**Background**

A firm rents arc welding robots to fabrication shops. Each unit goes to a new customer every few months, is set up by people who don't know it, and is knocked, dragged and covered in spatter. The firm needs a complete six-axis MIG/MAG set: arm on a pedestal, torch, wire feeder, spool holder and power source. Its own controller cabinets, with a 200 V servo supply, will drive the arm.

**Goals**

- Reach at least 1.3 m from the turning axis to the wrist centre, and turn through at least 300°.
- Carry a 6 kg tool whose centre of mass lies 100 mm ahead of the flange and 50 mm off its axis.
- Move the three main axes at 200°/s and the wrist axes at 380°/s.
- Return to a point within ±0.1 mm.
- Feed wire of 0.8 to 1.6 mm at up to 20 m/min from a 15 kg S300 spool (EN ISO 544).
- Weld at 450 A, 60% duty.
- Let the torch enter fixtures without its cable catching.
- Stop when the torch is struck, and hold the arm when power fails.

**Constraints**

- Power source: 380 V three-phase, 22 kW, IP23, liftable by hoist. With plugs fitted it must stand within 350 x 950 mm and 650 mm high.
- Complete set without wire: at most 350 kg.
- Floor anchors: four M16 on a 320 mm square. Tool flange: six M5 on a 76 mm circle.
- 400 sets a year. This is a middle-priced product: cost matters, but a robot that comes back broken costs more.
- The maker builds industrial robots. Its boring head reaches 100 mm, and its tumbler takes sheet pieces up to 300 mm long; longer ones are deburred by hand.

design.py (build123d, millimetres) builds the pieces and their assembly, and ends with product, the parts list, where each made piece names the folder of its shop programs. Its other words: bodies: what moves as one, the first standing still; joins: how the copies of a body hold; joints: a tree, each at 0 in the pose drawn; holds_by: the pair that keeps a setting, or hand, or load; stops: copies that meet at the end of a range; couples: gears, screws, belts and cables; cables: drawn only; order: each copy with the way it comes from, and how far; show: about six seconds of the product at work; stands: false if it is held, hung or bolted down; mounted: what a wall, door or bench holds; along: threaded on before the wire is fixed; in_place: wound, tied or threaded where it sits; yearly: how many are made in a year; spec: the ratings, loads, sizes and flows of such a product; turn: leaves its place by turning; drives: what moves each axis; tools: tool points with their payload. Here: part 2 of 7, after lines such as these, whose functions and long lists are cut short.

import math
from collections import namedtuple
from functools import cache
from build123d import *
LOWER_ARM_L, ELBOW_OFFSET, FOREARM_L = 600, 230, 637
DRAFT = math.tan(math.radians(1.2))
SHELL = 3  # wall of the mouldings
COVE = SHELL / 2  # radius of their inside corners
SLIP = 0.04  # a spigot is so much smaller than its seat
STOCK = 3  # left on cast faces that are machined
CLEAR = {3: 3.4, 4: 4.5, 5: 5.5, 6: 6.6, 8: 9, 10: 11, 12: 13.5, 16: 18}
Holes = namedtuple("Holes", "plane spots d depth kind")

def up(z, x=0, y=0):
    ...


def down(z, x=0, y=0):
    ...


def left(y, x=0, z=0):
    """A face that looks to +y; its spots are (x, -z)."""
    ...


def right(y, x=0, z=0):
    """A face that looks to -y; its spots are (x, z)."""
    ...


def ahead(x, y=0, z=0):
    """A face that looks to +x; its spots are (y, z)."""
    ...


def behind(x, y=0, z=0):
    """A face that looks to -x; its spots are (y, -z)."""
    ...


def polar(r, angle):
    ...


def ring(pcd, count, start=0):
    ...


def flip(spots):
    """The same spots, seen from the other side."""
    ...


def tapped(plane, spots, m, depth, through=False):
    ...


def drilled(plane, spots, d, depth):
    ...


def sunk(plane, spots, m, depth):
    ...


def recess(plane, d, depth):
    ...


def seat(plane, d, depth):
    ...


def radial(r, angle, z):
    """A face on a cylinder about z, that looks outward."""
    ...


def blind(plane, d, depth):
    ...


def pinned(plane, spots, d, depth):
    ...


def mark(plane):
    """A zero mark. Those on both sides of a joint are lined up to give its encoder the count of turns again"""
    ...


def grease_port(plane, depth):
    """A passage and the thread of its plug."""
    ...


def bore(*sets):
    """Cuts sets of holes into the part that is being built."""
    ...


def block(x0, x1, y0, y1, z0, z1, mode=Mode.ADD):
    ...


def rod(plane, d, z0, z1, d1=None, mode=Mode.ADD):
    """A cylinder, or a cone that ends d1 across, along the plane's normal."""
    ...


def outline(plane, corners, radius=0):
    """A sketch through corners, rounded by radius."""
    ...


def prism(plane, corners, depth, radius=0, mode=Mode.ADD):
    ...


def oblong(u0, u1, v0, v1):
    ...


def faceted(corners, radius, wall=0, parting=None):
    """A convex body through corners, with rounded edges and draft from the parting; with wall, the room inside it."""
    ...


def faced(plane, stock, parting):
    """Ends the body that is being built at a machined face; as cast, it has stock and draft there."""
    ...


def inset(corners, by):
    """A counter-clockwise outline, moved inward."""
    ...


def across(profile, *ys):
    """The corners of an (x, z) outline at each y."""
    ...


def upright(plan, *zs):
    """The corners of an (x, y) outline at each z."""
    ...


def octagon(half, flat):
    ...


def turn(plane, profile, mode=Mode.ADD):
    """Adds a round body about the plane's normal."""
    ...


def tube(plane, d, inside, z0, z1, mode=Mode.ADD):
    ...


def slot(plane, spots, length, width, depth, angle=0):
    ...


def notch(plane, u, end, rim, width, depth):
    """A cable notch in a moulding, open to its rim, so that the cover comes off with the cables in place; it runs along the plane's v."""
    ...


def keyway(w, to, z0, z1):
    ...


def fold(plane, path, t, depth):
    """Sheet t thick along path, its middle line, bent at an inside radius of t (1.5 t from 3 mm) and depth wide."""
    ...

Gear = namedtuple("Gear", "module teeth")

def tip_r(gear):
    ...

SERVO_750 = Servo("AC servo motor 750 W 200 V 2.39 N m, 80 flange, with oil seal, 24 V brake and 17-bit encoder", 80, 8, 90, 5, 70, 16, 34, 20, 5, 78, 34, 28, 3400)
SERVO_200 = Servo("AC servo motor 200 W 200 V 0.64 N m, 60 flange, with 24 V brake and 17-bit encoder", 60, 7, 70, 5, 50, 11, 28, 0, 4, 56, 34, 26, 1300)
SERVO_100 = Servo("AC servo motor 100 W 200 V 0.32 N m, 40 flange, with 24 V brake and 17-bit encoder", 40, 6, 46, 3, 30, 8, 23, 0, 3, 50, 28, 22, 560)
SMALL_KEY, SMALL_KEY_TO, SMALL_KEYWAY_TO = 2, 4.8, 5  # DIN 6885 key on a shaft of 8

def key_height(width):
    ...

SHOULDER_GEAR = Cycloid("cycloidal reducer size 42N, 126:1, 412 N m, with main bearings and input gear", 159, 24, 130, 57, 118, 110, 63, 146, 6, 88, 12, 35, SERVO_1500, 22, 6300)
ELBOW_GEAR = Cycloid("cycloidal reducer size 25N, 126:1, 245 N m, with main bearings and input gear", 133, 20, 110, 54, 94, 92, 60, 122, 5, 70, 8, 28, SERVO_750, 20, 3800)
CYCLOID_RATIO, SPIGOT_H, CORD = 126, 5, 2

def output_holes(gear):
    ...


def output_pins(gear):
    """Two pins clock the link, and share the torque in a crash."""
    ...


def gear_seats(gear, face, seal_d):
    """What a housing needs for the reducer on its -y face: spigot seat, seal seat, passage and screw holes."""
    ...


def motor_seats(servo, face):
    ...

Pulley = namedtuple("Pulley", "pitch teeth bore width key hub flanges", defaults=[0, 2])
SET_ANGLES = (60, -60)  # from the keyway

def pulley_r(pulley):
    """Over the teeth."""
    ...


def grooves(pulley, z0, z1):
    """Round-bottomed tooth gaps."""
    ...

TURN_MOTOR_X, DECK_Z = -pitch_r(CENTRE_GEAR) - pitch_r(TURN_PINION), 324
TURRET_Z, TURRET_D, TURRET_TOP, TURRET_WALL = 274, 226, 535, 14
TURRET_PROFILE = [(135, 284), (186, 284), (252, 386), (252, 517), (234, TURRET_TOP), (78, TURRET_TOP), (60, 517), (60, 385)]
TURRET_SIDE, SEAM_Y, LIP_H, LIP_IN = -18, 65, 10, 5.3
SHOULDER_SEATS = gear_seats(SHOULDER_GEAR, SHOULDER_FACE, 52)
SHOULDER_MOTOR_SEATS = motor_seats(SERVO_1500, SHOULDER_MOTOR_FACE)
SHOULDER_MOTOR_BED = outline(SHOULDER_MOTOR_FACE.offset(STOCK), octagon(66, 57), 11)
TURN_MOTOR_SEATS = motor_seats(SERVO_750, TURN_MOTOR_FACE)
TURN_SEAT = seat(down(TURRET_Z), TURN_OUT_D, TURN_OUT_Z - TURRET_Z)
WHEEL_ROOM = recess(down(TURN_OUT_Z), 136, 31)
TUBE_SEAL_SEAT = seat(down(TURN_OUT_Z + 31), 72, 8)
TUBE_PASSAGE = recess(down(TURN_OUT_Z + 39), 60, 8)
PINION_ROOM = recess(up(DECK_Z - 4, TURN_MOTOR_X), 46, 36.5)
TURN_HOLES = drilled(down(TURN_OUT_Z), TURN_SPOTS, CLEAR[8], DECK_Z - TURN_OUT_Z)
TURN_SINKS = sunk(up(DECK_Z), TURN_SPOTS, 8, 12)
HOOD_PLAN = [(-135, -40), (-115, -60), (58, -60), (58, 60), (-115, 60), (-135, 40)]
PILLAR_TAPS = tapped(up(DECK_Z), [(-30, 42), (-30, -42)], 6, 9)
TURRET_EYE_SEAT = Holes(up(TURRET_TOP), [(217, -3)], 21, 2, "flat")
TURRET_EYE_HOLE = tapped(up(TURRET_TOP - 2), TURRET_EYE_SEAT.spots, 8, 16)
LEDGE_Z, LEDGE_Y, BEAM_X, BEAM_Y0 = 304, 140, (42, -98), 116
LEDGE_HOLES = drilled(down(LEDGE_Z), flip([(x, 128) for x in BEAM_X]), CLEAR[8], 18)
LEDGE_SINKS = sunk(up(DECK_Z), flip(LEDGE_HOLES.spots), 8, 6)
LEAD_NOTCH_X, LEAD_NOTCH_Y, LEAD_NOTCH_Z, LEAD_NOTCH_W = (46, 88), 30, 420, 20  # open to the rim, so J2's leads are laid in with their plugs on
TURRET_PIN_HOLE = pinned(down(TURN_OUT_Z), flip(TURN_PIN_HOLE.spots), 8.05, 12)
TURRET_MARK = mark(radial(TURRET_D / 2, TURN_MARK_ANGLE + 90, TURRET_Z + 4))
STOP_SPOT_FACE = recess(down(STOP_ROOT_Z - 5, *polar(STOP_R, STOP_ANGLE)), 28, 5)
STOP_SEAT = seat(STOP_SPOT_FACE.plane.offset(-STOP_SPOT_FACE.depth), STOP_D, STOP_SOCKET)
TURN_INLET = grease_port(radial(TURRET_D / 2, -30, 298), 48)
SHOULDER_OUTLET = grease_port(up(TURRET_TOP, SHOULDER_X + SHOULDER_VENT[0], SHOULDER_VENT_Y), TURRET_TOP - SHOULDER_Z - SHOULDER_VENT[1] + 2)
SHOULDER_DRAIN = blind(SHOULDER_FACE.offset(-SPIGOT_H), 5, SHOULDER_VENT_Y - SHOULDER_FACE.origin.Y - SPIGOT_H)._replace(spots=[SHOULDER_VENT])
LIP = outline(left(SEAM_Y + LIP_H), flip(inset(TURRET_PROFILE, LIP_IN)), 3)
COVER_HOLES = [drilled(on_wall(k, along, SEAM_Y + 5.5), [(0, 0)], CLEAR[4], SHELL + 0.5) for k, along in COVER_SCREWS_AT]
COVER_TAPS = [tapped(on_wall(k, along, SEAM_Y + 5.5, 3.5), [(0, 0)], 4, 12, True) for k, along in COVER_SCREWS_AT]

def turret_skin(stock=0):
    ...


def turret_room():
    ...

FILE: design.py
def make_turret():
    with BuildPart() as part:
        add(turret_skin())
        add(turret_room(), mode=Mode.SUBTRACT)
        with BuildPart(mode=Mode.SUBTRACT):
            prism(left(SEAM_Y), flip(inset(TURRET_PROFILE, -2)), LIP_H)
            extrude(LIP, LIP_H, dir=(0, -1, 0), mode=Mode.SUBTRACT)
        extrude(SHOULDER_MOTOR_BED, STOCK, dir=(0, -1, 0), mode=Mode.SUBTRACT)
        block(-130, 70, BEAM_Y0 - 1, LEDGE_Y + 1, TURRET_Z, LEDGE_Z, Mode.SUBTRACT)
        bore(*SHOULDER_SEATS, *SHOULDER_MOTOR_SEATS, *TURN_MOTOR_SEATS, TURN_SEAT, WHEEL_ROOM, TUBE_SEAL_SEAT, TUBE_PASSAGE, PINION_ROOM, TURN_HOLES, TURN_SINKS)
        bore(PILLAR_TAPS, TURRET_EYE_SEAT, TURRET_EYE_HOLE, LEDGE_HOLES, LEDGE_SINKS, STOP_SPOT_FACE, STOP_SEAT, *COVER_TAPS)
        bore(TURRET_PIN_HOLE, TURRET_MARK, *TURN_INLET, *SHOULDER_OUTLET, SHOULDER_DRAIN)
        block(*LEAD_NOTCH_X, LEAD_NOTCH_Y, SEAM_Y + LIP_H, LEAD_NOTCH_Z - LEAD_NOTCH_W / 2, LEAD_NOTCH_Z + LEAD_NOTCH_W / 2, Mode.SUBTRACT)
    return part.part


COVER_Y = 172
COVER_CREASE = [(138, 300), (184, 298), (248, 388), (248, 515), (232, 531), (80, 531), (64, 515), (64, 387)]
COVER_CROWN = [(84, 358), (204, 358), (224, 390), (224, 508), (218, 514), (80, 514), (72, 506), (72, 390)]


def turret_cover_skin(wall=0):
    corners = across(inset(TURRET_PROFILE, 50 * DRAFT), 50) + across(inset(TURRET_PROFILE, 80 * DRAFT), 80) + across(COVER_CREASE, 148) + across(COVER_CROWN, COVER_Y)
    with BuildPart() as body:
        add(faceted(corners, 6, wall))
        split(bisect_by=left(SEAM_Y), keep=Keep.TOP)
    return body.part


def make_turret_cover():
    with BuildPart() as part:
        add(turret_cover_skin())
        add(turret_cover_skin(SHELL), mode=Mode.SUBTRACT)
        bore(*COVER_HOLES)
    return part.part


HOOD_TOP, HOOD_FRONT = 560, 53
PILLAR_AF, PILLAR_L = 13, HOOD_TOP - SHELL - DECK_Z
PILLAR_ENDS = (tapped(down(0), [(0, 0)], 6, 16), tapped(up(PILLAR_L), [(0, 0)], 6, 16))
HARNESS_D, HARNESS_Z, CLIP_T, CLIP_TAB = 34, 401, 3.5, 30  # a lined clip on the right pillar takes the pull of the harness
PILLAR_CLIP_TAP = tapped(right(-PILLAR_AF / 2, 0, HARNESS_Z + CLIP_TAB - DECK_Z), [(0, 0)], 6, PILLAR_AF, True)
HOOD_HOLES = drilled(up(HOOD_TOP), PILLAR_TAPS.spots, CLEAR[6], SHELL)
HOOD_NOTCHES = ((ahead(HOOD_FRONT + 1), 30, 434, DECK_Z, 22, 10), (right(-61), 0, 421, DECK_Z, 44, 8))  # for J2's leads and for the harness


def hood_skin(wall=0):
    plan = [(min(x, HOOD_FRONT), y) for x, y in HOOD_PLAN]
    crown = [(min(x, -4), y) for x, y in inset(plan, 5)]
    with BuildPart() as body:
        add(faceted(upright(plan, DECK_Z - 12) + upright(inset(plan, 4.4), 530) + upright(crown, HOOD_TOP), 6, wall))
        split(bisect_by=up(DECK_Z), keep=Keep.TOP)
    return body.part


def make_turret_hood():
    with BuildPart() as part:
        add(hood_skin())
        add(hood_skin(SHELL), mode=Mode.SUBTRACT)
        for way in HOOD_NOTCHES:
            notch(*way)
        bore(HOOD_HOLES)
    return part.part


@cache
def make_hood_pillar():
    with BuildPart() as part:
        with BuildSketch():
            RegularPolygon(PILLAR_AF / 2, 6, major_radius=False)
        extrude(amount=PILLAR_L)
        bore(*PILLAR_ENDS, PILLAR_CLIP_TAP)
    return part.part


def clip_height(d):
    return d / 2 + CLIP_T + 0.2


@cache
def harness_clip(d=HARNESS_D, tab=CLIP_TAB):
    """DIN 3016, with its tab on z = 0."""
    with BuildPart() as part:
        block(-7.5, 7.5, -tab, 8, 0, 2)
        tube(ahead(0, -tab, clip_height(d)), d + 2 * CLIP_T, d, -7.5, 7.5)
        bore(drilled(up(2), [(0, 0)], CLEAR[6], 2))
    return part.part


# ---------------------------------------------------------------- lower arm (x from shoulder to elbow, z backward)
ARM_FACE, ARM_INNER, ARM_PARTING, ARM_WALL = -80, -110, -134, 12
# x, inner side, outer side, half width
ARM_ROWS = [(0, -86, -142, 82), (85, -88, -154, 64), (195, ARM_INNER, -174, 55), (480, ARM_INNER, -168, 55), (545, -108, -156, 64), (600, -108, -144, 70)]
ARM_HOLES_X, ARM_HOLE_D = [160 + 142 * k for k in range(3)], 40
LUG_XS, LUG_L, LUG_T, LUG_STUB = (220, 455), 24, 10, 55.2  # what is left of the lugs that hold the casting on the mill
HUB_FLOOR, HUB_OUTER = -106, -146
HUBS = ((0, SHOULDER_GEAR, 87), (LOWER_ARM_L, ELBOW_GEAR, 76))  # x, reducer, radius
HUB_SEATS = [seat(left(ARM_FACE, x), gear.out_d, 4) for x, gear, _ in HUBS]
HUB_HOLES = [drilled(left(ARM_FACE - 4, x), output_holes(gear).spots, CLEAR[8], 22) for x, gear, _ in HUBS]
HUB_WASHER_T = 1.6  # hardened washers spread the 24 kN of each screw to 175 MPa on the T6 casting; the hubs slip at 1900 and 1000 N m
HUB_SINKS = [Holes(right(HUB_FLOOR, x), output_holes(gear).spots, 18, 2, "flat") for x, gear, _ in HUBS]
HUB_PIN_HOLES = [pinned(left(ARM_FACE - 4, x), flip(output_pins(gear).spots), 8.05, 11) for x, gear, _ in HUBS]
HUB_MARKS = [mark(left(ARM_FACE, -SHOULDER_GEAR.body_d / 2 - 3)), mark(left(ARM_FACE, LOWER_ARM_L, -ELBOW_GEAR.body_d / 2 - 3))]
HUB_RING_SEATS = [recess(left(ARM_FACE - 4, x), 30, 0.75 * CORD) for x, _, _ in HUBS]  # an O-ring keeps the grease in the reducer
GREASE_HOLES = [tapped(left(ARM_FACE - 4, x), [(0, 0)], 8, 22, True) for x, _, _ in HUBS]
CLAMP_FACE = Plane((ARM_ROWS[2][0], ARM_ROWS[2][2], 0), (ARM_ROWS[3][0] - ARM_ROWS[2][0], ARM_ROWS[3][2] - ARM_ROWS[2][2], 0), (ARM_ROWS[3][2] - ARM_ROWS[2][2], ARM_ROWS[2][0] - ARM_ROWS[3][0], 0))
CLAMP_X, CLAMP_SPAN = (35, 235), 76  # harness clamps
CLAMP_TAPS = tapped(CLAMP_FACE, [(x, side * CLAMP_SPAN / 2) for x in CLAMP_X for side in (1, -1)], 5, ARM_WALL + 1, True)
ARM_BACK_EDGE, CONDUIT_TAB = Plane((0, ARM_PARTING, ARM_ROWS[2][3]), (1, 0, 0), (0, -0.03, 1)), 16  # two clips hold the wire's conduit here
CONDUIT_TAPS = tapped(ARM_BACK_EDGE, [(x, -14) for x in (300, 410)], 6, ARM_WALL + 1, True)


def arm_section(x, inner, outer, half, wall=0):
    a, b = half - 0.03 * (inner - ARM_PARTING), half - 0.03 * (ARM_PARTING - outer)
    if wall:
        return outline(ahead(x), oblong(outer + wall, inner - wall, wall - half, half - wall), 6)
    return outline(ahead(x), [(inner, 4 - a), (inner, a - 4), (inner - 4, a), (ARM_PARTING, half), (outer + 7, b), (outer, b - 8), (outer, 8 - b), (outer + 7, -b), (ARM_PARTING, -half), (inner - 4, -a)])


def hub_pocket(x, gear):
    with BuildPart() as body:
        rod(right(HUB_FLOOR, x), gear.out_pcd + 22, 0, 52, gear.out_pcd + 28)
    return body.part


def arm_skin(stock=0):
    with BuildPart() as body:
        loft([arm_section(*row) for row in ARM_ROWS], ruled=True)
        for x, gear, r in HUBS:
            neck = gear.d / 2 + 1
            turn(left(0, x), [(0, HUB_OUTER), (r - 7, HUB_OUTER), (r - 0.2, HUB_OUTER + 7), (r, ARM_PARTING), (r - 0.7, -104), (neck + 3, -92), (neck + 2.5, ARM_FACE - 3), (neck - stock * 2.5 / 3, ARM_FACE + stock), (0, ARM_FACE + stock)])
            add(hub_pocket(x, gear), mode=Mode.SUBTRACT)
    return body.part


def arm_room():
    with BuildPart() as body:
        loft([arm_section(*row, ARM_WALL) for row in [(95, -90, -155.8, 63), *ARM_ROWS[2:4], (515, -109, -161.5, 59)]], ruled=True)
        for x in ARM_HOLES_X:
            rod(left(0, x), ARM_HOLE_D + 1, -126, -70, ARM_HOLE_D - 2)
    return body.part


def make_lower_arm():
    with BuildPart() as part:
        add(arm_skin())
        for x in LUG_XS:
            block(x - LUG_L / 2, x + LUG_L / 2, ARM_PARTING - LUG_T / 2, ARM_PARTING + LUG_T / 2, -LUG_STUB, LUG_STUB)
        add(arm_room(), mode=Mode.SUBTRACT)
        bore(*HUB_SEATS, *HUB_HOLES, *HUB_SINKS, *HUB_RING_SEATS, *HUB_PIN_HOLES, *HUB_MARKS, *GREASE_HOLES, CLAMP_TAPS, CONDUIT_TAPS)
    return part.part


CLAMP_T, CLAMP_H, CLAMP_W, LINING_T = 1.5, 36, 20, 2.8  # the lining leaves 33.2 for the harness of 34
CLAMP_HOOP = [(-29.5, CLAMP_T / 2), (-29, 25), (-17, CLAMP_H + CLAMP_T / 2), (17, CLAMP_H + CLAMP_T / 2), (29, 25), (29.5, CLAMP_T / 2)]
CLAMP_HOLES = drilled(up(CLAMP_T), [(0, side * CLAMP_SPAN / 2) for side in (1, -1)], CLEAR[5], CLAMP_T)


@cache
def make_harness_clamp():
    foot = CLAMP_SPAN / 2 + 7
    with BuildPart() as part:
        fold(ahead(-CLAMP_W / 2), [(-foot, CLAMP_T / 2), *CLAMP_HOOP, (foot, CLAMP_T / 2)], CLAMP_T, CLAMP_W)
        bore(CLAMP_HOLES)
    return part.part


@cache
def clamp_lining():
    """It stands 1 over the hoop's edges."""
    with BuildPart() as part:
        prism(ahead(-CLAMP_W / 2 - 1), inset(CLAMP_HOOP[::-1], CLAMP_T / 2), CLAMP_W + 2, 1.5)
        prism(ahead(-CLAMP_W / 2 - 1), inset(CLAMP_HOOP[::-1], CLAMP_T / 2 + LINING_T), CLAMP_W + 2, mode=Mode.SUBTRACT)
        block(-CLAMP_W, CLAMP_W, -CLAMP_SPAN, CLAMP_SPAN, 0, 5, Mode.SUBTRACT)
    return part.part


# ---------------------------------------------------------------- elbow housing (x along the forearm) and J3
ELBOW_FACE = right(-24)
ELBOW_MOTOR_FACE = left(ELBOW_GEAR.wall - 24)
ELBOW_PARTING = ELBOW_MOTOR_FACE.offset(STOCK)
ELBOW_BACK, ELBOW_FRONT, ELBOW_WALL, ELBOW_DISC = 37, 142, 7, 136
HEAD, HEAD_FLAT = 79, 32  # half widths of the octagon round the roll reducer
NECK_PROFILE, NECK_Y = [(10, 57), (100, 57), (147, 82), (147, 150), (140, 178), (10, 178)], (-38, 42, 70)
NECK_FLANK = [(10, 57), (100, 57), (123, 72), (123, 178), (10, 178)]
# The neck's right wall runs back along the rim of the disc in a heel, and a rib inside ties it to the disc
NECK_HEEL, NECK_RIB, NECK_RIB_END = oblong(12, 44, 50, 70), [(-45, 55), (-4, 55), (-4, 79), (-8, 85), (-45, 85)], 82
NECK_BAND, NECK_BAND_Z = [(62, 40), (145, 40), (145, 48), (124, 73), (62, 73)], (104, 130)
CHIN, BROW, BROW_Y = [(69, -57), (101, -42), (104, 25), (69, 50)], [(69.5, -10), (75, -10), (151, 82), (69.5, 101)], (-40, 78)
ELBOW_CLEARING = recess(right(-45), ELBOW_DISC + 1, 21)
ELBOW_SEATS = gear_seats(ELBOW_GEAR, ELBOW_FACE, 42)
ELBOW_MOTOR_SEATS = motor_seats(SERVO_750, ELBOW_MOTOR_FACE)
ELBOW_MOTOR_BED = outline(ELBOW_PARTING, octagon(41, 35), 8.5)
ROLL_D, ROLL_NOSE, ROLL_SEAT_X, ROLL_FLANGE_T, ROLL_OUT_D, ROLL_OUT_X, ROLL_RATIO = 142, 114, 112, 28, 100, 147, 50
BACK = behind(ELBOW_BACK, 0, ELBOW_OFFSET)
BACK_FACED = [(-HEAD - 1, 70.6), (-0.7, 54)]  # (y, z) from which on the back is machined
ROLL_ROOM = recess(BACK, ROLL_D + 1, ROLL_SEAT_X - ELBOW_BACK)
ROLL_SEAT = seat(behind(ROLL_SEAT_X, 0, ELBOW_OFFSET), ROLL_NOSE, ELBOW_FRONT - ROLL_SEAT_X + 1)
ROLL_TAPS = tapped(ROLL_SEAT.plane, ring(128, 8, 22.5), 5, 14)  # 12 of thread in the T6 casting strip at 18 kN, for a preload of 11
BACK_SPOTS = [polar(78, 157.5), polar(78, 202.5), (-31.5, 120), (-31.5, 152)]
FEEDER_SPOTS = [polar(78, angle) for angle in (22.5, -22.5, -67.5, -112.5)]
BACK_TAPS = tapped(BACK, BACK_SPOTS + FEEDER_SPOTS, 5, 12)
HARNESS_INLET = recess(right(NECK_Y[0], 98, 128), 38, 14)
CAP_CABLE_WAY = drilled(behind(62, 40, 10), [(0, 0)], 22, 17)
GUARD_FACE = Plane((BROW[2][0], 0, BROW[2][1]), (0, 1, 0), (BROW[2][1] - BROW[1][1], 0, BROW[1][0] - BROW[2][0])).offset(-2)
GUARD_L, GUARD_T = 70, 3
GUARD_WINDOW = oblong(-18, 56, -58, -28)
GUARD_TAPS = tapped(GUARD_FACE, [(-30, -9), (40, -9), (-31, -61)], 4, 7)
HEAD_PLUG_HOLE = tapped(left(HEAD, 90, ELBOW_OFFSET + 18), [(0, 0)], 8, 12, True)
HEAD_TAG_TAPS = tapped(left(HEAD, 56, ELBOW_OFFSET), [(0, 22), (0, -22)], 4, 12, True)
ELBOW_EYE_HOLE = tapped(left(BROW_Y[1], 84, 80), [(0, 0)], 8, 14, True)
ELBOW_VENT_ANGLE, ELBOW_VENT_R, ELBOW_VENT_Y = 195, 35, -13
ELBOW_OUTLET = grease_port(Plane(right(ELBOW_VENT_Y).location * radial(ELBOW_DISC / 2 + 0.5, ELBOW_VENT_ANGLE, 0).location), ELBOW_DISC / 2 - ELBOW_VENT_R + 1)
ELBOW_DRAIN = blind(ELBOW_FACE.offset(-SPIGOT_H), 5, ELBOW_VENT_Y - ELBOW_FACE.origin.Y - SPIGOT_H)._replace(spots=[polar(ELBOW_VENT_R, ELBOW_VENT_ANGLE)])
HEAD_MARK = mark(Plane((ELBOW_FRONT - 5, -67.8, ELBOW_OFFSET), z_dir=(14, -25, 0)))
CAP_R, CAP_TAPER, CAP_END, CAP_FRONT, CAP_TOP, CAP_LIP = 67, 0.04, 152, 66, 55, 13


def on_cap(angle, depth=0):
    """A plane on the round wall of the elbow cap."""
    x, z = polar(1, angle)
    return Plane(Vector(x, 0, z) * (CAP_R - 7 * CAP_TAPER) + ELBOW_PARTING.offset(7).origin, z_dir=(x, CAP_TAPER, z)).offset(-depth)


CAP_ANGLES = (180, 222, 263)
CAP_HOLES = [drilled(on_cap(angle), [(0, 0)], CLEAR[4], SHELL + 0.5) for angle in CAP_ANGLES]
CAP_NOTCH = (Plane((CAP_FRONT + 1, 0, 0), (0, 0, -1), (1, 0, 0)), -10, 54, ELBOW_PARTING.origin.Y, 24, 9)  # for J3's leads
CAP_TAPS = [tapped(on_cap(angle, SHELL), [(0, 0)], 4, 10, True) for angle in CAP_ANGLES]
CAP_DRAIN = drilled(Plane((51, 84, -55), z_dir=(11, 0, -CAP_FRONT)), [(0, 0)], 6, SHELL + 1)
CHIN_HOLE = blind(Plane((57, -11, -52.6), z_dir=(1, 0, -7)), 6, 4)


def elbow_skin(stock=0):
    parting, head = ELBOW_PARTING, [(x, y, z + ELBOW_OFFSET) for x, half, flat in ((10, HEAD, HEAD_FLAT), (117, HEAD, HEAD_FLAT), (ELBOW_FRONT, 65, 26)) for y, z in octagon(half, flat)]
    with BuildPart() as body:
        add(faceted(head, 3, parting=parting))
        add(faceted(across(NECK_PROFILE, *NECK_Y[:2]) + across(NECK_FLANK, NECK_Y[2]), 4, parting=parting))
        add(faceted(upright(NECK_BAND, *NECK_BAND_Z), 0, parting=parting))
        faced(BACK, STOCK, parting)
        add(faceted(across(CHIN, BROW_Y[0] - 1, BROW_Y[1] - 1), 3, parting=parting))
        add(faceted(across(BROW, *BROW_Y), 3, parting=parting))
        rod(ELBOW_FACE, ELBOW_DISC + 1.2, -ELBOW_GEAR.wall - STOCK, stock, ELBOW_DISC - stock / 19)
        add(faceted(across([(20, -58), (76, -50), (76, 70), (44, 70), (20, 55)], -23, parting.origin.Y), 0, parting=parting))
        add(faceted(across(NECK_HEEL, NECK_Y[0], parting.origin.Y), 0, parting=parting))
        with BuildPart():
            r = CAP_R - SHELL - 0.1
            turn(parting, [(54.5, 0), (r, 0), (r - CAP_LIP * CAP_TAPER, CAP_LIP), (55.5, CAP_LIP)])
            add(faceted(across(oblong(-80, 0, -80, 10), -20, 20), 0, parting=parting), mode=Mode.INTERSECT)
    return body.part


def elbow_room():
    with BuildPart() as body:
        add(faceted(across([(0, 63), (98, 63), (140, 90), (140, 152), (0, 152)], -25, 38) + across([(0, 63), (98, 63), (118, 77), (118, 152), (0, 152)], 62), 5))
        prism(ahead(0), NECK_RIB, NECK_RIB_END, mode=Mode.SUBTRACT)
        block(0, 80, -24.5, 52, 140, ELBOW_OFFSET - 30)
        add(faceted(across(CHIN, *BROW_Y), 12, ELBOW_WALL + 1))
        add(faceted(across(BROW, *BROW_Y), 16, ELBOW_WALL + 5))
        add(faceted(across([(79, 5), (95, 5), (96, 44), (82, 44)], -27, 62), 3))
        add(faceted(across([(82, 31), (96, 31), (114, 60), (114, 72), (82, 72)], -26, 61), 3))
        prism(GUARD_FACE.offset(-16), GUARD_WINDOW, 24, 6)
        turn(ahead(0, 0, ELBOW_OFFSET), [(0, 1), (ROLL_D / 2 - STOCK, 1), (ROLL_D / 2 - STOCK, ROLL_SEAT_X - STOCK), (ROLL_NOSE / 2 - STOCK, ROLL_SEAT_X - STOCK), (ROLL_NOSE / 2 - STOCK, ELBOW_FRONT + 3), (0, ELBOW_FRONT + 3)])
    return body.part


def make_elbow_housing():
    with BuildPart() as part:
        add(elbow_skin())
        add(elbow_room(), mode=Mode.SUBTRACT)
        prism(GUARD_FACE, oblong(-60, 100, -GUARD_L, 6), 5, mode=Mode.SUBTRACT)
        for y, z in BACK_FACED:
            block(ELBOW_BACK - 6, ELBOW_BACK, y, HEAD + 1, z, ELBOW_OFFSET + HEAD + 1, Mode.SUBTRACT)
        extrude(ELBOW_MOTOR_BED, STOCK, dir=(0, -1, 0), mode=Mode.SUBTRACT)
        bore(ELBOW_CLEARING, *ELBOW_SEATS, *ELBOW_MOTOR_SEATS, ROLL_ROOM, ROLL_SEAT, ROLL_PULLEY_ROOM, ROLL_TAPS, BACK_TAPS, HARNESS_INLET, HARNESS_ANGLE_TAPS)
        bore(CAP_CABLE_WAY, *CAP_TAPS, GUARD_TAPS, HEAD_PLUG_HOLE, HEAD_TAG_TAPS, ELBOW_EYE_HOLE, *ELBOW_OUTLET, ELBOW_DRAIN, HEAD_MARK, CHIN_HOLE)
    return part.part


def cap_section(y, less):
    """Round behind, flat in front and on top."""
    less += (y - ELBOW_PARTING.origin.Y) * CAP_TAPER
    r, front, top = CAP_R - less, CAP_FRONT - less, CAP_TOP - less
    edge = math.sqrt(r * r - top * top)
    with BuildSketch(right(y)) as section:
        with BuildLine():
            ThreePointArc((-edge, top), (-r, 0), (0, -r))
            FilletPolyline((0, -r), (front, 11 - r), (front, top), (-edge, top), radius=6)
        make_face()
    return section.sketch


def elbow_cap_skin(wall=0):
    with BuildPart() as body:
        loft([cap_section(ELBOW_PARTING.origin.Y, wall), cap_section(CAP_END - 14 - 0.4 * wall, wall), cap_section(CAP_END - wall, 9 + 0.6 * wall)], ruled=True)
        if wall:
            fillet(body.edges().filter_by_position(Axis.Y, ELBOW_PARTING.origin.Y + 1, CAP_END), COVE)
    return body.part


def moulded_elbow_cap():
    with BuildPart() as part:
        add(elbow_cap_skin())
        add(elbow_cap_skin(SHELL), mode=Mode.SUBTRACT)
        notch(*CAP_NOTCH)
    return part.part


def make_elbow_cap():
    with BuildPart() as part:
        add(moulded_elbow_cap())
        bore(*CAP_HOLES, CAP_DRAIN)
    return part.part


def harness_bush():
    r = HARNESS_INLET.d / 2
    with BuildPart() as part:
        turn(up(0), [(r - 2, -12), (r + 0.2, -12, 1), (r + 0.2, 0), (r + 3, 0), (r + 3, 3, 1), (r - 2, 3)])
    return part.part


# An angle beside the bush carries a clip that takes the pull of the harness, and one for the welding lead. Both lines cross the lower arm's plane
# ahead of and above J3, in the quarter that the arm never sweeps
HARNESS_ANGLE_T, HARNESS_ANGLE_Z, ELBOW_CLIP_Y, LEAD_TAB = 3, (104, 148), -60, 23
ELBOW_CLIP_FACE = ahead(HARNESS_INLET.plane.origin.X - clip_height(HARNESS_D), ELBOW_CLIP_Y, HARNESS_INLET.plane.origin.Z + CLIP_TAB)
HARNESS_ANGLE_TAPS = tapped(right(NECK_Y[0]), [(57, 113), (57, 139)], 6, 14, True)
HARNESS_ANGLE_HOLES = (drilled(HARNESS_ANGLE_TAPS.plane.offset(HARNESS_ANGLE_T), HARNESS_ANGLE_TAPS.spots, CLEAR[6], HARNESS_ANGLE_T), drilled(ELBOW_CLIP_FACE, [(0, 0)], CLEAR[6], HARNESS_ANGLE_T))


def make_harness_angle():
    t, (x, y, z), (z0, z1) = HARNESS_ANGLE_T, ELBOW_CLIP_FACE.origin, HARNESS_ANGLE_Z
    with BuildPart() as part:
        fold(up(z0), [(46, NECK_Y[0] - t / 2), (x - t / 2, NECK_Y[0] - t / 2), (x - t / 2, y - 10)], t, z1 - z0)
        block(x - t, x, y - 10, y + 10, z1, z + 9)
        bore(*HARNESS_ANGLE_HOLES)
    return part.part


GUARD_HOLES = drilled(up(GUARD_T), GUARD_TAPS.spots, CLEAR[4], GUARD_T)


def make_cable_guard():
    with BuildPart() as part:
        prism(up(0), oblong(-88, BROW_Y[1] - 2, 2 - GUARD_L, -1), GUARD_T, 3)
        bore(GUARD_HOLES)
    return part.part


TAG_T = 2
TAG_HOLES = drilled(up(TAG_T), HEAD_TAG_TAPS.spots, CLEAR[4], TAG_T)


def make_zero_plate():
    with BuildPart() as part:
        prism(up(0), oblong(-11, 11, -29, 29), TAG_T, 3)
        bore(TAG_HOLES)
    return part.part


# ---------------------------------------------------------------- J4: belt and hollow strain wave reducer (about the roll axis, z along it)
ROLL_AXIS = ahead(0)
ROLL_BORE, ROLL_INPUT_D, ROLL_BELT_X, ROLL_BELT_W = 50, 64, 45, 9
ROLL_MOTOR_AT = (30, -141)
ROLL_PULLEY, RING_PULLEY = Pulley(5, 30, SERVO_200.shaft, 13, SERVO_200.key, flanges=1), Pulley(5, 48, ROLL_INPUT_D, 12, 6, flanges=1)
RING_KEYWAY_TO, RING_L = 33.8, 22
ROLL_HOLES = drilled(down(ROLL_SEAT_X - ROLL_FLANGE_T), ROLL_TAPS.spots, CLEAR[5], ROLL_FLANGE_T)
ROLL_OUT_TAPS = tapped(up(ROLL_OUT_X), ring(82, 8, 22.5), 5, 12)
RING_D, FORE_X = 124, 161
ROOT_SPOTS = [(40, 40), (40, -40), (-13, 54.5), (-13, -54.5)]  # all outside the forearm's skin, where a straight driver reaches them
ROOT_PIN_HOLE = pinned(up(FORE_X), [(-50, 0)], 4.98, 8)
ROLL_SHAFT_MARK = mark(radial(RING_D / 2, 180, ROLL_OUT_X + 3))
ROLL_SHAFT = [(ROLL_BORE / 2, ROLL_BELT_X - 3, 0.5), (27, ROLL_BELT_X - 3, 0.5), (27, ROLL_OUT_X - 5), ((ROLL_INPUT_D + SLIP) / 2, ROLL_OUT_X - 5, 0.5), ((ROLL_INPUT_D + SLIP) / 2, ROLL_OUT_X), (RING_D / 2, ROLL_OUT_X, 0.5), (RING_D / 2, FORE_X, 0.5), (30 - SLIP / 2, FORE_X), (30 - SLIP / 2, FORE_X + 4, 0.5), (ROLL_BORE / 2, FORE_X + 4, 1)]
ROLL_SHAFT_HOLES = (drilled(up(FORE_X), ROLL_OUT_TAPS.spots, CLEAR[5], FORE_X - ROLL_OUT_X), sunk(up(FORE_X), ROLL_OUT_TAPS.spots, 5, 6), tapped(up(FORE_X), ROOT_SPOTS, 6, FORE_X - ROLL_OUT_X, True))
RING_BLANK = [(ROLL_INPUT_D / 2, 0, 0.5), (pulley_r(RING_PULLEY), 0), (pulley_r(RING_PULLEY), RING_PULLEY.width), (41, RING_PULLEY.width), (41, RING_L, 0.5), (ROLL_INPUT_D / 2, RING_L, 0.5)]
RING_SCREWS = [tapped(radial(41, angle, 17), [(0, 0)], 4, 9.5, True) for angle in SET_ANGLES]
BACK_T = 6
BACK_OUTLINE = [(HEAD, -HEAD_FLAT), (HEAD, HEAD_FLAT), (HEAD_FLAT, HEAD), (-HEAD_FLAT, HEAD), (-HEAD, HEAD_FLAT), (-HEAD, -HEAD_FLAT), (NECK_Y[0], -73), (NECK_Y[0], -159), (-0.5, -159), (-0.5, -172), (NECK_Y[2], -172), (NECK_Y[2], -42)]
BACK_HOLES = drilled(up(BACK_T), flip(BACK_TAPS.spots), CLEAR[5], BACK_T)
BACK_WAYS = (recess(up(BACK_T), 56, BACK_T), drilled(up(BACK_T), [(17, -88)], 20, BACK_T), drilled(up(BACK_T), [(-13, -132)], 20, BACK_T))
BELT_WINDOW = drilled(up(BACK_T), [(-10, -90)], 16, BACK_T)  # the belt's tension is read on the strand behind it; the feeder's wall closes it
ROLL_MOTOR_WAY = recess(down(0, *ROLL_MOTOR_AT), SERVO_200.pilot + 2, BACK_T)  # the motor slides 0.75 each way on its M4 screws, to tension the belt
ROLL_PULLEY_ROOM = recess(behind(ELBOW_BACK, ROLL_MOTOR_AT[0], ELBOW_OFFSET + ROLL_MOTOR_AT[1]), 54, 20)  # milled into the neck's floor, so pulley and belt run free at the end of that slide
ROLL_MOTOR_TAPS = tapped(ROLL_MOTOR_WAY.plane, ring(SERVO_200.pcd, 4, 45), 4, BACK_T, True)
BRACKET_TAPS = tapped(up(BACK_T), [(-28, -84), (55, -84)], 5, BACK_T, True)


def roll_case():
    back, nose = ROLL_SEAT_X - ROLL_FLANGE_T, (ROLL_NOSE - SLIP) / 2
    with BuildPart() as part:
        turn(up(0), [(ROLL_INPUT_D / 2 + 0.05, back - 10), (50, back - 10), (50, back), (ROLL_D / 2, back, 0.5), (ROLL_D / 2, ROLL_SEAT_X, 1), (nose, ROLL_SEAT_X), (nose, ELBOW_FRONT - 1, 0.5), (ROLL_OUT_D / 2 + 0.05, ELBOW_FRONT - 1), (ROLL_OUT_D / 2 + 0.05, 132), (53, 132), (53, 104), (40, 104), (40, 90), (ROLL_INPUT_D / 2 + 0.05, 90)])
        bore(ROLL_HOLES)
    return part.part


def roll_output():
    r = (ROLL_OUT_D - SLIP) / 2
    with BuildPart() as part:
        turn(up(0), [(ROLL_INPUT_D / 2 + 0.05, 104.1), (52.95, 104.1), (52.95, 131.9), (r, 131.9), (r, ROLL_OUT_X, 0.5), (ROLL_INPUT_D / 2 + 0.05, ROLL_OUT_X)])
        bore(ROLL_OUT_TAPS)
    return part.part


def roll_input():
    r = (ROLL_INPUT_D - SLIP) / 2
    with BuildPart() as part:
        turn(up(0), [(27.55, ROLL_BELT_X - 2), (r, ROLL_BELT_X - 2, 0.5), (r, 90.1), (39.95, 90.1), (39.95, 104), (r, 104), (r, 135), (27.55, 135)])
        block(r - 1, RING_KEYWAY_TO - 0.3, 0.01 - RING_PULLEY.key / 2, RING_PULLEY.key / 2 - 0.01, ROLL_BELT_X, ROLL_BELT_X + RING_L - 4)
    return part.part


def make_roll_shaft():
    with BuildPart() as part:
        turn(up(0), ROLL_SHAFT)
        bore(*ROLL_SHAFT_HOLES, ROOT_PIN_HOLE, ROLL_SHAFT_MARK)
    return part.part


def make_ring_pulley():
    with BuildPart() as part:
        turn(up(0), RING_BLANK)
        grooves(RING_PULLEY, 0, RING_PULLEY.width - 1)
        keyway(RING_PULLEY.key, RING_KEYWAY_TO, 0, RING_L)
        bore(*RING_SCREWS)
    return part.part


def make_back_plate():
    with BuildPart() as part:
        prism(up(0), BACK_OUTLINE, BACK_T, 4)
        bore(BACK_HOLES, *BACK_WAYS, BELT_WINDOW, ROLL_MOTOR_WAY, ROLL_MOTOR_TAPS, BRACKET_TAPS)
    return part.part


# ---------------------------------------------------------------- forearm (x along the roll axis)
FORE_HALF, FORE_CHAMFER, FORE_WALL, FORE_OUTER, FORE_PARTING, FORE_INNER = 49, 27, 6, -88, -70, -28
ROOT_T, BARREL_R, MOUTH = 9, 43, [(372, 60), (380, 18), (410, FORE_INNER), (490, FORE_INNER), (522, FORE_PARTING), (700, FORE_PARTING), (700, 60)]
FORE_SIDE = right(FORE_OUTER)
ROOT_SEAT = seat(behind(FORE_X), 60, ROOT_T + 1)
ROOT_HOLES = drilled(behind(FORE_X), ROOT_SPOTS, CLEAR[6], ROOT_T + 1)
ROOT_EAR, EAR_EDGE = [(-70, 44), (-70, 61.5), (-7, 61.5), (1, 44)], [(-71, 49.3), (-6, 62.5)]  # for the two inner root screws; milled back to this edge
NOTCH_W, NOTCH_Y, NOTCH_Z = 6, 33.5, 34.5  # milled seats for the heads of the two outer root screws
EAR_SEAT_X, EAR_SEAT_END, EAR_CUTTER = FORE_X + ROOT_T - 1, ROOT_SPOTS[2][0] - 6, (36, 4)  # a T-slot cutter faces the seats of the two inner ones
LUG_CAST_X, EAR_CAST_X = FORE_X + ROOT_T + 5, EAR_SEAT_X + 3.5  # their faces as cast, at the parting; past the draft, 2 to 3 of stock lie on each seat
ROOT_PIN_SEAT = Holes(behind(FORE_X), ROOT_PIN_HOLE.spots, 5.05, ROOT_T + 1, "ream")
MOUTH_SLOPE = Plane((*MOUTH[3], 0), (0, 0, 1), (MOUTH[3][1] - MOUTH[4][1], MOUTH[4][0] - MOUTH[3][0], 0))
CORE_VENTS = drilled(MOUTH_SLOPE, [(30, 23), (-30, 23)], 11, 30)  # square to the slope; the core's sand is shaken out through them
BEND_D, BEND_SPIGOT, BEND_OUT_D, BEND_SEAT_Y, BEND_OUT_Y, BEND_RATIO = 76, 50, 60, -80, -66, 50
BEND_ROOM = recess(left(FORE_PARTING, FOREARM_L), BEND_D + 1, FORE_PARTING - BEND_SEAT_Y)
BEND_SEAT = seat(left(BEND_SEAT_Y, FOREARM_L), BEND_SPIGOT, BEND_SEAT_Y - FORE_OUTER + 1)
BEND_TAPS = tapped(BEND_SEAT.plane, ring(68, 8, 22.5), 3, BEND_SEAT_Y - FORE_OUTER, True)
TWIST_MOTOR_X, BEND_MOTOR_X, WRIST_MOTOR_Z = 283.5, 357.2, -19  # for belts of 768 and 633; the plates stand 4.7 apart, and each slides 1.5 both ways
MOTOR_WINDOWS = [outline(right(FORE_OUTER, x, WRIST_MOTOR_Z), oblong(-22.5, 22.5, -21, 21), 4.5) for x in (TWIST_MOTOR_X, BEND_MOTOR_X)]
PLATE_SPOTS = [(-28, 0), (28, 0)]
MOTOR_PLATE_TAPS = tapped(FORE_SIDE, [(x + u, WRIST_MOTOR_Z) for x in (TWIST_MOTOR_X, BEND_MOTOR_X) for u, _ in PLATE_SPOTS], 4, 10, True)
BELT_COVER_TAPS = tapped(FORE_SIDE, [(256, 34), (360, 34), (465, 34), (596, 35), (596, -35)], 4, FORE_PARTING - FORE_OUTER, True)
HATCH_WINDOW = oblong(422, 472, -26, 26)

HATCH_TAPS = tapped(left(FORE_INNER), [(x, z) for x in (416, 454) for z in (-34, 34)], 4, 7, True)
FORE_TAG_TAP = tapped(left(FORE_HALF, 205), [(0, 0)], 4, FORE_WALL + 1, True)
BARREL_MARK = mark(ahead(FOREARM_L + BARREL_R, FORE_PARTING - 3))
BELLY = Plane((0, FORE_PARTING, -FORE_HALF), (1, 0, 0), (0, DRAFT, -1))
BELLY_TAPS = tapped(BELLY, [(x, -6) for x in (222, 287, 328)], 4, FORE_WALL + 2, True)


def fore_corners(outer):
    def section(x, y0, half):
        return [(x, y, side * z) for side in (1, -1) for y, z in ((y0, half), (FORE_HALF - FORE_CHAMFER, half), (FORE_HALF, half - FORE_CHAMFER))]

    return section(FORE_X - 20, -68, FORE_HALF) + section(290, outer - 14, FORE_HALF) + section(490, outer - 14, FORE_HALF) + section(FOREARM_L - 6, outer - 14, BARREL_R - 2)


def fore_mouth():
    """What is left open for the torch cable and the wrist."""
    with BuildPart() as body:
        prism(up(-60), MOUTH, 120)
    return body.part


def fore_skin(stock=0):
    parting = left(FORE_PARTING)
    with BuildPart() as body:
        add(faceted(fore_corners(FORE_OUTER), 3, parting=parting))
        turn(left(0, FOREARM_L), [(0, FORE_OUTER - 6), (BARREL_R - 0.5, FORE_OUTER - 6), (BARREL_R, FORE_PARTING), (0, FORE_PARTING)])
        add(fore_mouth(), mode=Mode.SUBTRACT)
        add(faceted([(x, y, z) for x in (FORE_X - 20, LUG_CAST_X) for y, z in [(-60, -48), (-60, 48), *octagon(48, 41)[:3], octagon(48, 41)[7]]], 0, parting=parting))
        for side in (1, -1):
            add(faceted([(x, y, side * z) for x in (FORE_X - 20, EAR_CAST_X) for y, z in ROOT_EAR], 0, parting=parting))
        split(bisect_by=FORE_SIDE.offset(stock), keep=Keep.BOTTOM)
        faced(behind(FORE_X), stock, parting)
    return body.part


def fore_room():
    side = FORE_HALF - FORE_WALL
    section = [(FORE_OUTER + 8, -side + 1), (19, -side + 2), (side, -19), (side, 19), (19, side - 2), (FORE_OUTER + 8, side - 1)]
    with BuildPart() as body:
        add(faceted([(x, max(y, y0), z) for x, y0 in ((FORE_X + ROOT_T, -66), (240, -80), (484, -80)) for y, z in section], 4))
        prism(up(-60), [(402, 60), (402, FORE_INNER - FORE_WALL), (500, FORE_INNER - FORE_WALL), (500, 60)], 120, mode=Mode.SUBTRACT)
        prism(left(FORE_INNER - 10), HATCH_WINDOW, 14, 6)
        rod(ahead(0), 60 - 2 * STOCK, FORE_X - 10, FORE_X + 20)
    return body.part


def make_forearm():
    with BuildPart() as part:
        add(fore_skin())
        add(fore_room(), mode=Mode.SUBTRACT)
        for window in MOTOR_WINDOWS:
            extrude(window, 10, dir=(0, 1, 0), mode=Mode.SUBTRACT)
        for side in (1, -1):
            prism(ahead(FORE_X), [(y, side * z) for y, z in (*EAR_EDGE, (EAR_EDGE[0][0], EAR_EDGE[1][1]))], EAR_CAST_X + 0.5 - FORE_X, mode=Mode.SUBTRACT)
        slot(left(FORE_HALF), [(FORE_X + ROOT_T + NOTCH_W / 2, side * (NOTCH_Z + 12)) for side in (1, -1)], 24 + NOTCH_W, NOTCH_W, FORE_HALF - NOTCH_Y, 90)
        d, width = EAR_CUTTER
        slot(ahead(EAR_SEAT_X + width), [(EAR_SEAT_END + d / 2, side * (FORE_HALF + d / 2)) for side in (1, -1)], 2 * d, d, width)
        bore(ROOT_SEAT, ROOT_HOLES, CORE_VENTS, BEND_ROOM, BEND_SEAT, BEND_TAPS, MOTOR_PLATE_TAPS, BELT_COVER_TAPS, HATCH_TAPS, FORE_TAG_TAP, ROOT_PIN_SEAT, BARREL_MARK, BELLY_TAPS)
    return part.part


HATCH_T = 2
HATCH_HOLES = drilled(up(HATCH_T), HATCH_TAPS.spots, CLEAR[4], HATCH_T)


def make_forearm_hatch():
    with BuildPart() as part:
        prism(up(0), oblong(410, 478, -41, 41), HATCH_T, 4)
        bore(HATCH_HOLES)
    return part.part


def make_roll_mark():
    with BuildPart() as part:
        prism(up(0), oblong(-12, 16, -11, 11), TAG_T, 2)
        bore(drilled(up(TAG_T), [(0, 0)], CLEAR[4], TAG_T))
    return part.part


def hole_plug():
    with BuildPart() as part:
        rod(up(0), CORE_VENTS.d + 0.2, -14, 0)
    return part.part


# The wrist motors lie across the forearm on slotted plates, and drive by belts under the side cover
MOTOR_PLATE_T, WRIST_BELT_W = 3, 6
SMALL_PULLEY, BEND_PULLEY = Pulley(3, 20, SERVO_100.shaft, 8, SERVO_100.key), Pulley(3, 28, 18, 8, 3, 6.3)
TWIST_PULLEY = SMALL_PULLEY._replace(key=SMALL_KEY)
BEND_BELT_Y, TWIST_BELT_Y = -94.4, -103.4
MOTOR_PLATE_HOLES = drilled(up(MOTOR_PLATE_T), ring(SERVO_100.pcd, 4, 45), CLEAR[3], MOTOR_PLATE_T)
BEND_END_Y, TWIST_END_Y = (y - SMALL_PULLEY.width for y in (BEND_BELT_Y, TWIST_BELT_Y))  # the outer flanges; both pulleys of a belt lie in line
BELT_COVER_Y = -119
BELT_COVER_FOOT = [(243, -47), (400, -47), (FOREARM_L + 16, -24), (FOREARM_L + 28, 0), (FOREARM_L + 16, 24), (243, 24)]
BELT_COVER_CROWN = [(262, -37), (380, -37), (FOREARM_L + 11, -17), (FOREARM_L + 19, 0), (FOREARM_L + 11, 17), (262, 3)]
BELT_COVER_HOLES = drilled(FORE_SIDE.offset(SHELL), BELT_COVER_TAPS.spots, CLEAR[4], SHELL)


@cache
def make_motor_plate():
    with BuildPart() as part:
        prism(up(0), oblong(-34.5, 34.5, -22, 22), MOTOR_PLATE_T, 3)
        slot(up(MOTOR_PLATE_T), PLATE_SPOTS, CLEAR[4] + 3, CLEAR[4], MOTOR_PLATE_T)
        bore(MOTOR_PLATE_HOLES, recess(up(MOTOR_PLATE_T), SERVO_100.pilot + 0.4, MOTOR_PLATE_T))
    return part.part


def belt_cover_skin(wall=0):
    with BuildPart() as body:
        add(faceted(across(BELT_COVER_FOOT, FORE_OUTER - 6) + across(inset(BELT_COVER_FOOT, -0.6), FORE_OUTER + 14) + across(BELT_COVER_CROWN, BELT_COVER_Y), 5, wall))
        split(bisect_by=FORE_SIDE, keep=Keep.TOP)
        if not wall:
            prism(FORE_SIDE, oblong(200, FOREARM_L + 60, -60, 60), SHELL)
            fillet(body.faces().filter_by(Plane.XZ).sort_by(Axis.Y)[-2].inner_wires()[0].edges(), COVE)
            with BuildSketch(FORE_SIDE):
                Polygon((241, -48.2), (490, -48.2), (FOREARM_L, -40), (FOREARM_L, 40), (490, 46), (241, 46), align=None)
                with Locations((FOREARM_L, 0)):
                    Circle(40)
            extrude(amount=FORE_OUTER - BELT_COVER_Y + 1, mode=Mode.INTERSECT)
    return body.part


def make_belt_cover():
    with BuildPart() as part:
        add(belt_cover_skin())
        add(belt_cover_skin(SHELL), mode=Mode.SUBTRACT)
        bore(BELT_COVER_HOLES)
    return part.part


# J5 reducer: about y through the wrist centre, z along +y
BEND_HOLES = drilled(up(BEND_SEAT_Y + 7), BEND_TAPS.spots, CLEAR[3], 7)
BEND_OUT_TAPS = tapped(up(BEND_OUT_Y), ring(50, 6, 30), 4, 9)
BEND_PIN_HOLE = pinned(up(BEND_OUT_Y), [(-25, 0)], 4.05, 6)
SLEEVE_R, SLEEVE_BORE, NEEDLE = BEND_PULLEY.bore / 2, 11, (10, 14, 10)  # a needle bearing in the end of the input sleeve carries the J6 shaft beside its pulley


def bend_case():
    r, inner = (BEND_SPIGOT - SLIP) / 2, BEND_OUT_D / 2 + 0.05
    with BuildPart() as part:
        turn(up(0), [(SLEEVE_R + 2.05, FORE_OUTER), (r, FORE_OUTER, 0.5), (r, BEND_SEAT_Y), (BEND_D / 2, BEND_SEAT_Y, 0.5), (BEND_D / 2, BEND_SEAT_Y + 7), (inner, BEND_SEAT_Y + 7), (inner, -75), (inner + 1, -75), (inner + 1, -79), (18, -79), (18, -84), (SLEEVE_R + 2.05, -84)])
        bore(BEND_HOLES)
    return part.part


def bend_output():
    r = (BEND_OUT_D - SLIP) / 2
    with BuildPart() as part:
        turn(up(0), [(SLEEVE_R + 0.05, -78.9), (r + 1, -78.9), (r + 1, -75.1), (r, -75.1), (r, BEND_OUT_Y, 0.5), (SLEEVE_R + 0.05, BEND_OUT_Y)])
        bore(BEND_OUT_TAPS, BEND_PIN_HOLE)
    return part.part


def bend_input():
    r, shoulder, floor = SLEEVE_R - 0.01, BEND_END_Y + BEND_PULLEY.width - 0.8 + BEND_PULLEY.hub, BEND_END_Y + NEEDLE[2]
    with BuildPart() as part:
        turn(up(0), [(NEEDLE[1] / 2, BEND_END_Y, 0.3), (r, BEND_END_Y, 0.3), (r, shoulder), (r + 2, shoulder), (r + 2, -83.9), (17.95, -83.9), (17.95, -79), (r, -79), (r, -68), (SLEEVE_BORE / 2, -68), (SLEEVE_BORE / 2, floor), (NEEDLE[1] / 2, floor)])
        block(r - 1, SLEEVE_R + key_height(BEND_PULLEY.key), 0.01 - BEND_PULLEY.key / 2, BEND_PULLEY.key / 2 - 0.01, BEND_END_Y + 4, shoulder)
    return part.part


# ---------------------------------------------------------------- wrist (x along the twist axis) and J6
WRIST_PARTING, WRIST_OUTER, WRIST_FLOOR, RING_BACK, RING_FRONT, RING_HALF = -30, -68, -44, 26, 52, 53
WRIST_PROFILE = [(-64, -27), (-40, -43), (RING_BACK, -RING_HALF), (70, -RING_HALF), (70, RING_HALF), (RING_BACK, RING_HALF), (-40, 43), (-64, 20)]
# J6: a shaft on the bend axis turns a hypoid pinion by a spur pair of 1:1, and the pinion drives the hollow wheel on the flange
# The whole reduction is in this last, lapped mesh. A shim sets its play to 0.02, which is 0.06 at the wire's tip; the spur pair's play adds 0.02
TWIST_PINION, HYPOID_RATIO, HYPOID_AT, HYPOID_R = Gear(1, 30), 50, (24, 18), 6.4
TWIST_MESH = -math.degrees(math.atan2(HYPOID_AT[1], HYPOID_AT[0]))
SPUR_Y, SPUR_W, SPUR_FLOOR, CARTRIDGE_D, CARTRIDGE_L, CARTRIDGE_T, SHAFT_BEARING = -63.5, 5.5, -54, 22, 11, 1.5, (8, 16, 5)
TWIST_BORE, BEARING_ID, BEARING_OD, BEARING_W = 50, 70, 90, 10
WRIST_POCKET = outline(left(WRIST_PARTING), [(-47, -18), (-32, -32), (8, -32), (8, 32), (-32, 32), (-47, 18)], 10.5)
# The seats of reducer, shaft bearing and pinion are bored in one set-up
WRIST_SEAT = seat(right(WRIST_OUTER), BEND_OUT_D, BEND_OUT_Y - WRIST_OUTER)
SPUR_ROOMS = (recess(right(BEND_OUT_Y), 34, SPUR_FLOOR - BEND_OUT_Y), seat(right(WRIST_OUTER, *HYPOID_AT), 35, SPUR_FLOOR - WRIST_OUTER))
SHAFT_SEAT = seat(right(SPUR_FLOOR), SHAFT_BEARING[1] - 0.01, SHAFT_BEARING[2])
RETAINER_TAPS = tapped(SHAFT_SEAT.plane, ring(23, 2, 120), 3, 6)  # two washers lap the outer ring and keep it on its shoulder
SHAFT_WAY = recess(right(SPUR_FLOOR + SHAFT_BEARING[2]), 13.5, WRIST_FLOOR - SPUR_FLOOR - SHAFT_BEARING[2])
CARTRIDGE_SEAT = seat(right(SPUR_FLOOR, *HYPOID_AT), CARTRIDGE_D, CARTRIDGE_L)
HYPOID_ROOM = recess(right(SPUR_FLOOR + CARTRIDGE_L, *HYPOID_AT), 17, WRIST_PARTING - SPUR_FLOOR - CARTRIDGE_L)
PINION_PAD_X, PINION_PAD_Z, PINION_PAD_H = 12, (6, 30), 3  # a cast pad closes the pinion's room
CARTRIDGE_TAPS = tapped(CARTRIDGE_SEAT.plane, ring(28, 3, 30), 3, 8)
WRIST_HOLES = drilled(left(WRIST_FLOOR), BEND_OUT_TAPS.spots[:5], CLEAR[4], WRIST_FLOOR - BEND_OUT_Y)
WRIST_SINK = sunk(left(WRIST_PARTING), WRIST_HOLES.spots[:1], 4, WRIST_PARTING - WRIST_FLOOR)
WRIST_PIN_HOLE = pinned(right(BEND_OUT_Y), BEND_PIN_HOLE.spots, 3.98, 5)  # the pin is pressed into the bare housing, and slips into the reducer
WRIST_MARK = mark(right(WRIST_OUTER, BARREL_R + 3))
BEARING_SEAT = seat(ahead(RING_FRONT), BEARING_OD, BEARING_W)
# A lip seal on the wheel's ground hub closes the grease room behind, as the sealed bearing does in front
TWIST_SEAL, TWIST_FLOOR, TWIST_ROOM_D, HUB_BORE = (50, 58, 4), RING_BACK + 5, 85, 47
TWIST_ROOM = recess(ahead(RING_FRONT - BEARING_W), TWIST_ROOM_D, RING_FRONT - BEARING_W - TWIST_FLOOR)
TEETH_GROOVE_W, TEETH_GROOVE_DEPTH = 10, 1
TWIST_SEAL_SEAT = seat(ahead(TWIST_FLOOR), TWIST_SEAL[1], TWIST_FLOOR - RING_BACK + 0.5)  # bored through; the seal is pressed in flush with the floor
BEARING_CAP_TAPS = tapped(ahead(RING_FRONT), ring(98, 8, 22.5), 3, 8)
WRIST_LID_TAPS = tapped(left(WRIST_PARTING), [(10, 41), (10, -41), (-55, 15), (-55, -12)], 3, 7)
CAP_T, FLANGE_X, WHEEL_SHIM_T, DRAW = 6, 66, 0.5, 0.5  # the flange's spigot ends DRAW short of the wheel, so the screws clamp the inner ring at any width of it
SPIGOT_END, WHEEL_BACK = RING_FRONT - BEARING_W - 2, RING_FRONT - BEARING_W - WHEEL_SHIM_T
WHEEL_FACE = HYPOID_AT[0] + HYPOID_R + 0.1
HUB_STEP = 34
HYPOID_WHEEL = [(HUB_BORE / 2, HUB_STEP, 0.3), (HUB_BORE / 2, RING_BACK), (TWIST_SEAL[0] / 2, RING_BACK, 0.8), (TWIST_SEAL[0] / 2, 32), (34, 32), (35, WHEEL_FACE), (42, WHEEL_FACE), (42, 39), (37.5, 39), (37.5, WHEEL_BACK),
                (BEARING_ID / 2, WHEEL_BACK, 0.3), (BEARING_ID / 2, SPIGOT_END - DRAW), (TWIST_BORE / 2, SPIGOT_END - DRAW, 0.3), (TWIST_BORE / 2, HUB_STEP)]
TWIST_TAPS = tapped(up(SPIGOT_END - DRAW), ring(60, 6, 30), 4, SPIGOT_END - DRAW - 32, True)
TWIST_PINION_BLANK = [(4, SPUR_Y, 0.3), (tip_r(TWIST_PINION), SPUR_Y), (tip_r(TWIST_PINION), SPUR_Y + SPUR_W), (4, SPUR_Y + SPUR_W, 0.3)]
SHAFT_ENDS, SHAFT_SHOULDER = (TWIST_END_Y + 0.2, SPUR_FLOOR + SHAFT_BEARING[2] - 0.2), TWIST_END_Y + TWIST_PULLEY.width - 0.8
TWIST_SHAFT = [(0, SHAFT_ENDS[0]), (3.99, SHAFT_ENDS[0], 0.3), (3.99, SHAFT_SHOULDER), (4.99, SHAFT_SHOULDER, 0.3), (4.99, SPUR_Y, 0.3), (3.99, SPUR_Y), (3.99, SHAFT_ENDS[1], 0.3), (0, SHAFT_ENDS[1])]
SHAFT_TAPS = (tapped(down(SHAFT_ENDS[0]), [(0, 0)], 3, 6), tapped(up(SHAFT_ENDS[1]), [(0, 0)], 3, 6))
KEY_L, KEY_FLOOR, KEY_ZS = 5, SMALL_KEY_TO - SMALL_KEY, (SHAFT_SHOULDER - 3.2, SPUR_Y + SPUR_W / 2)
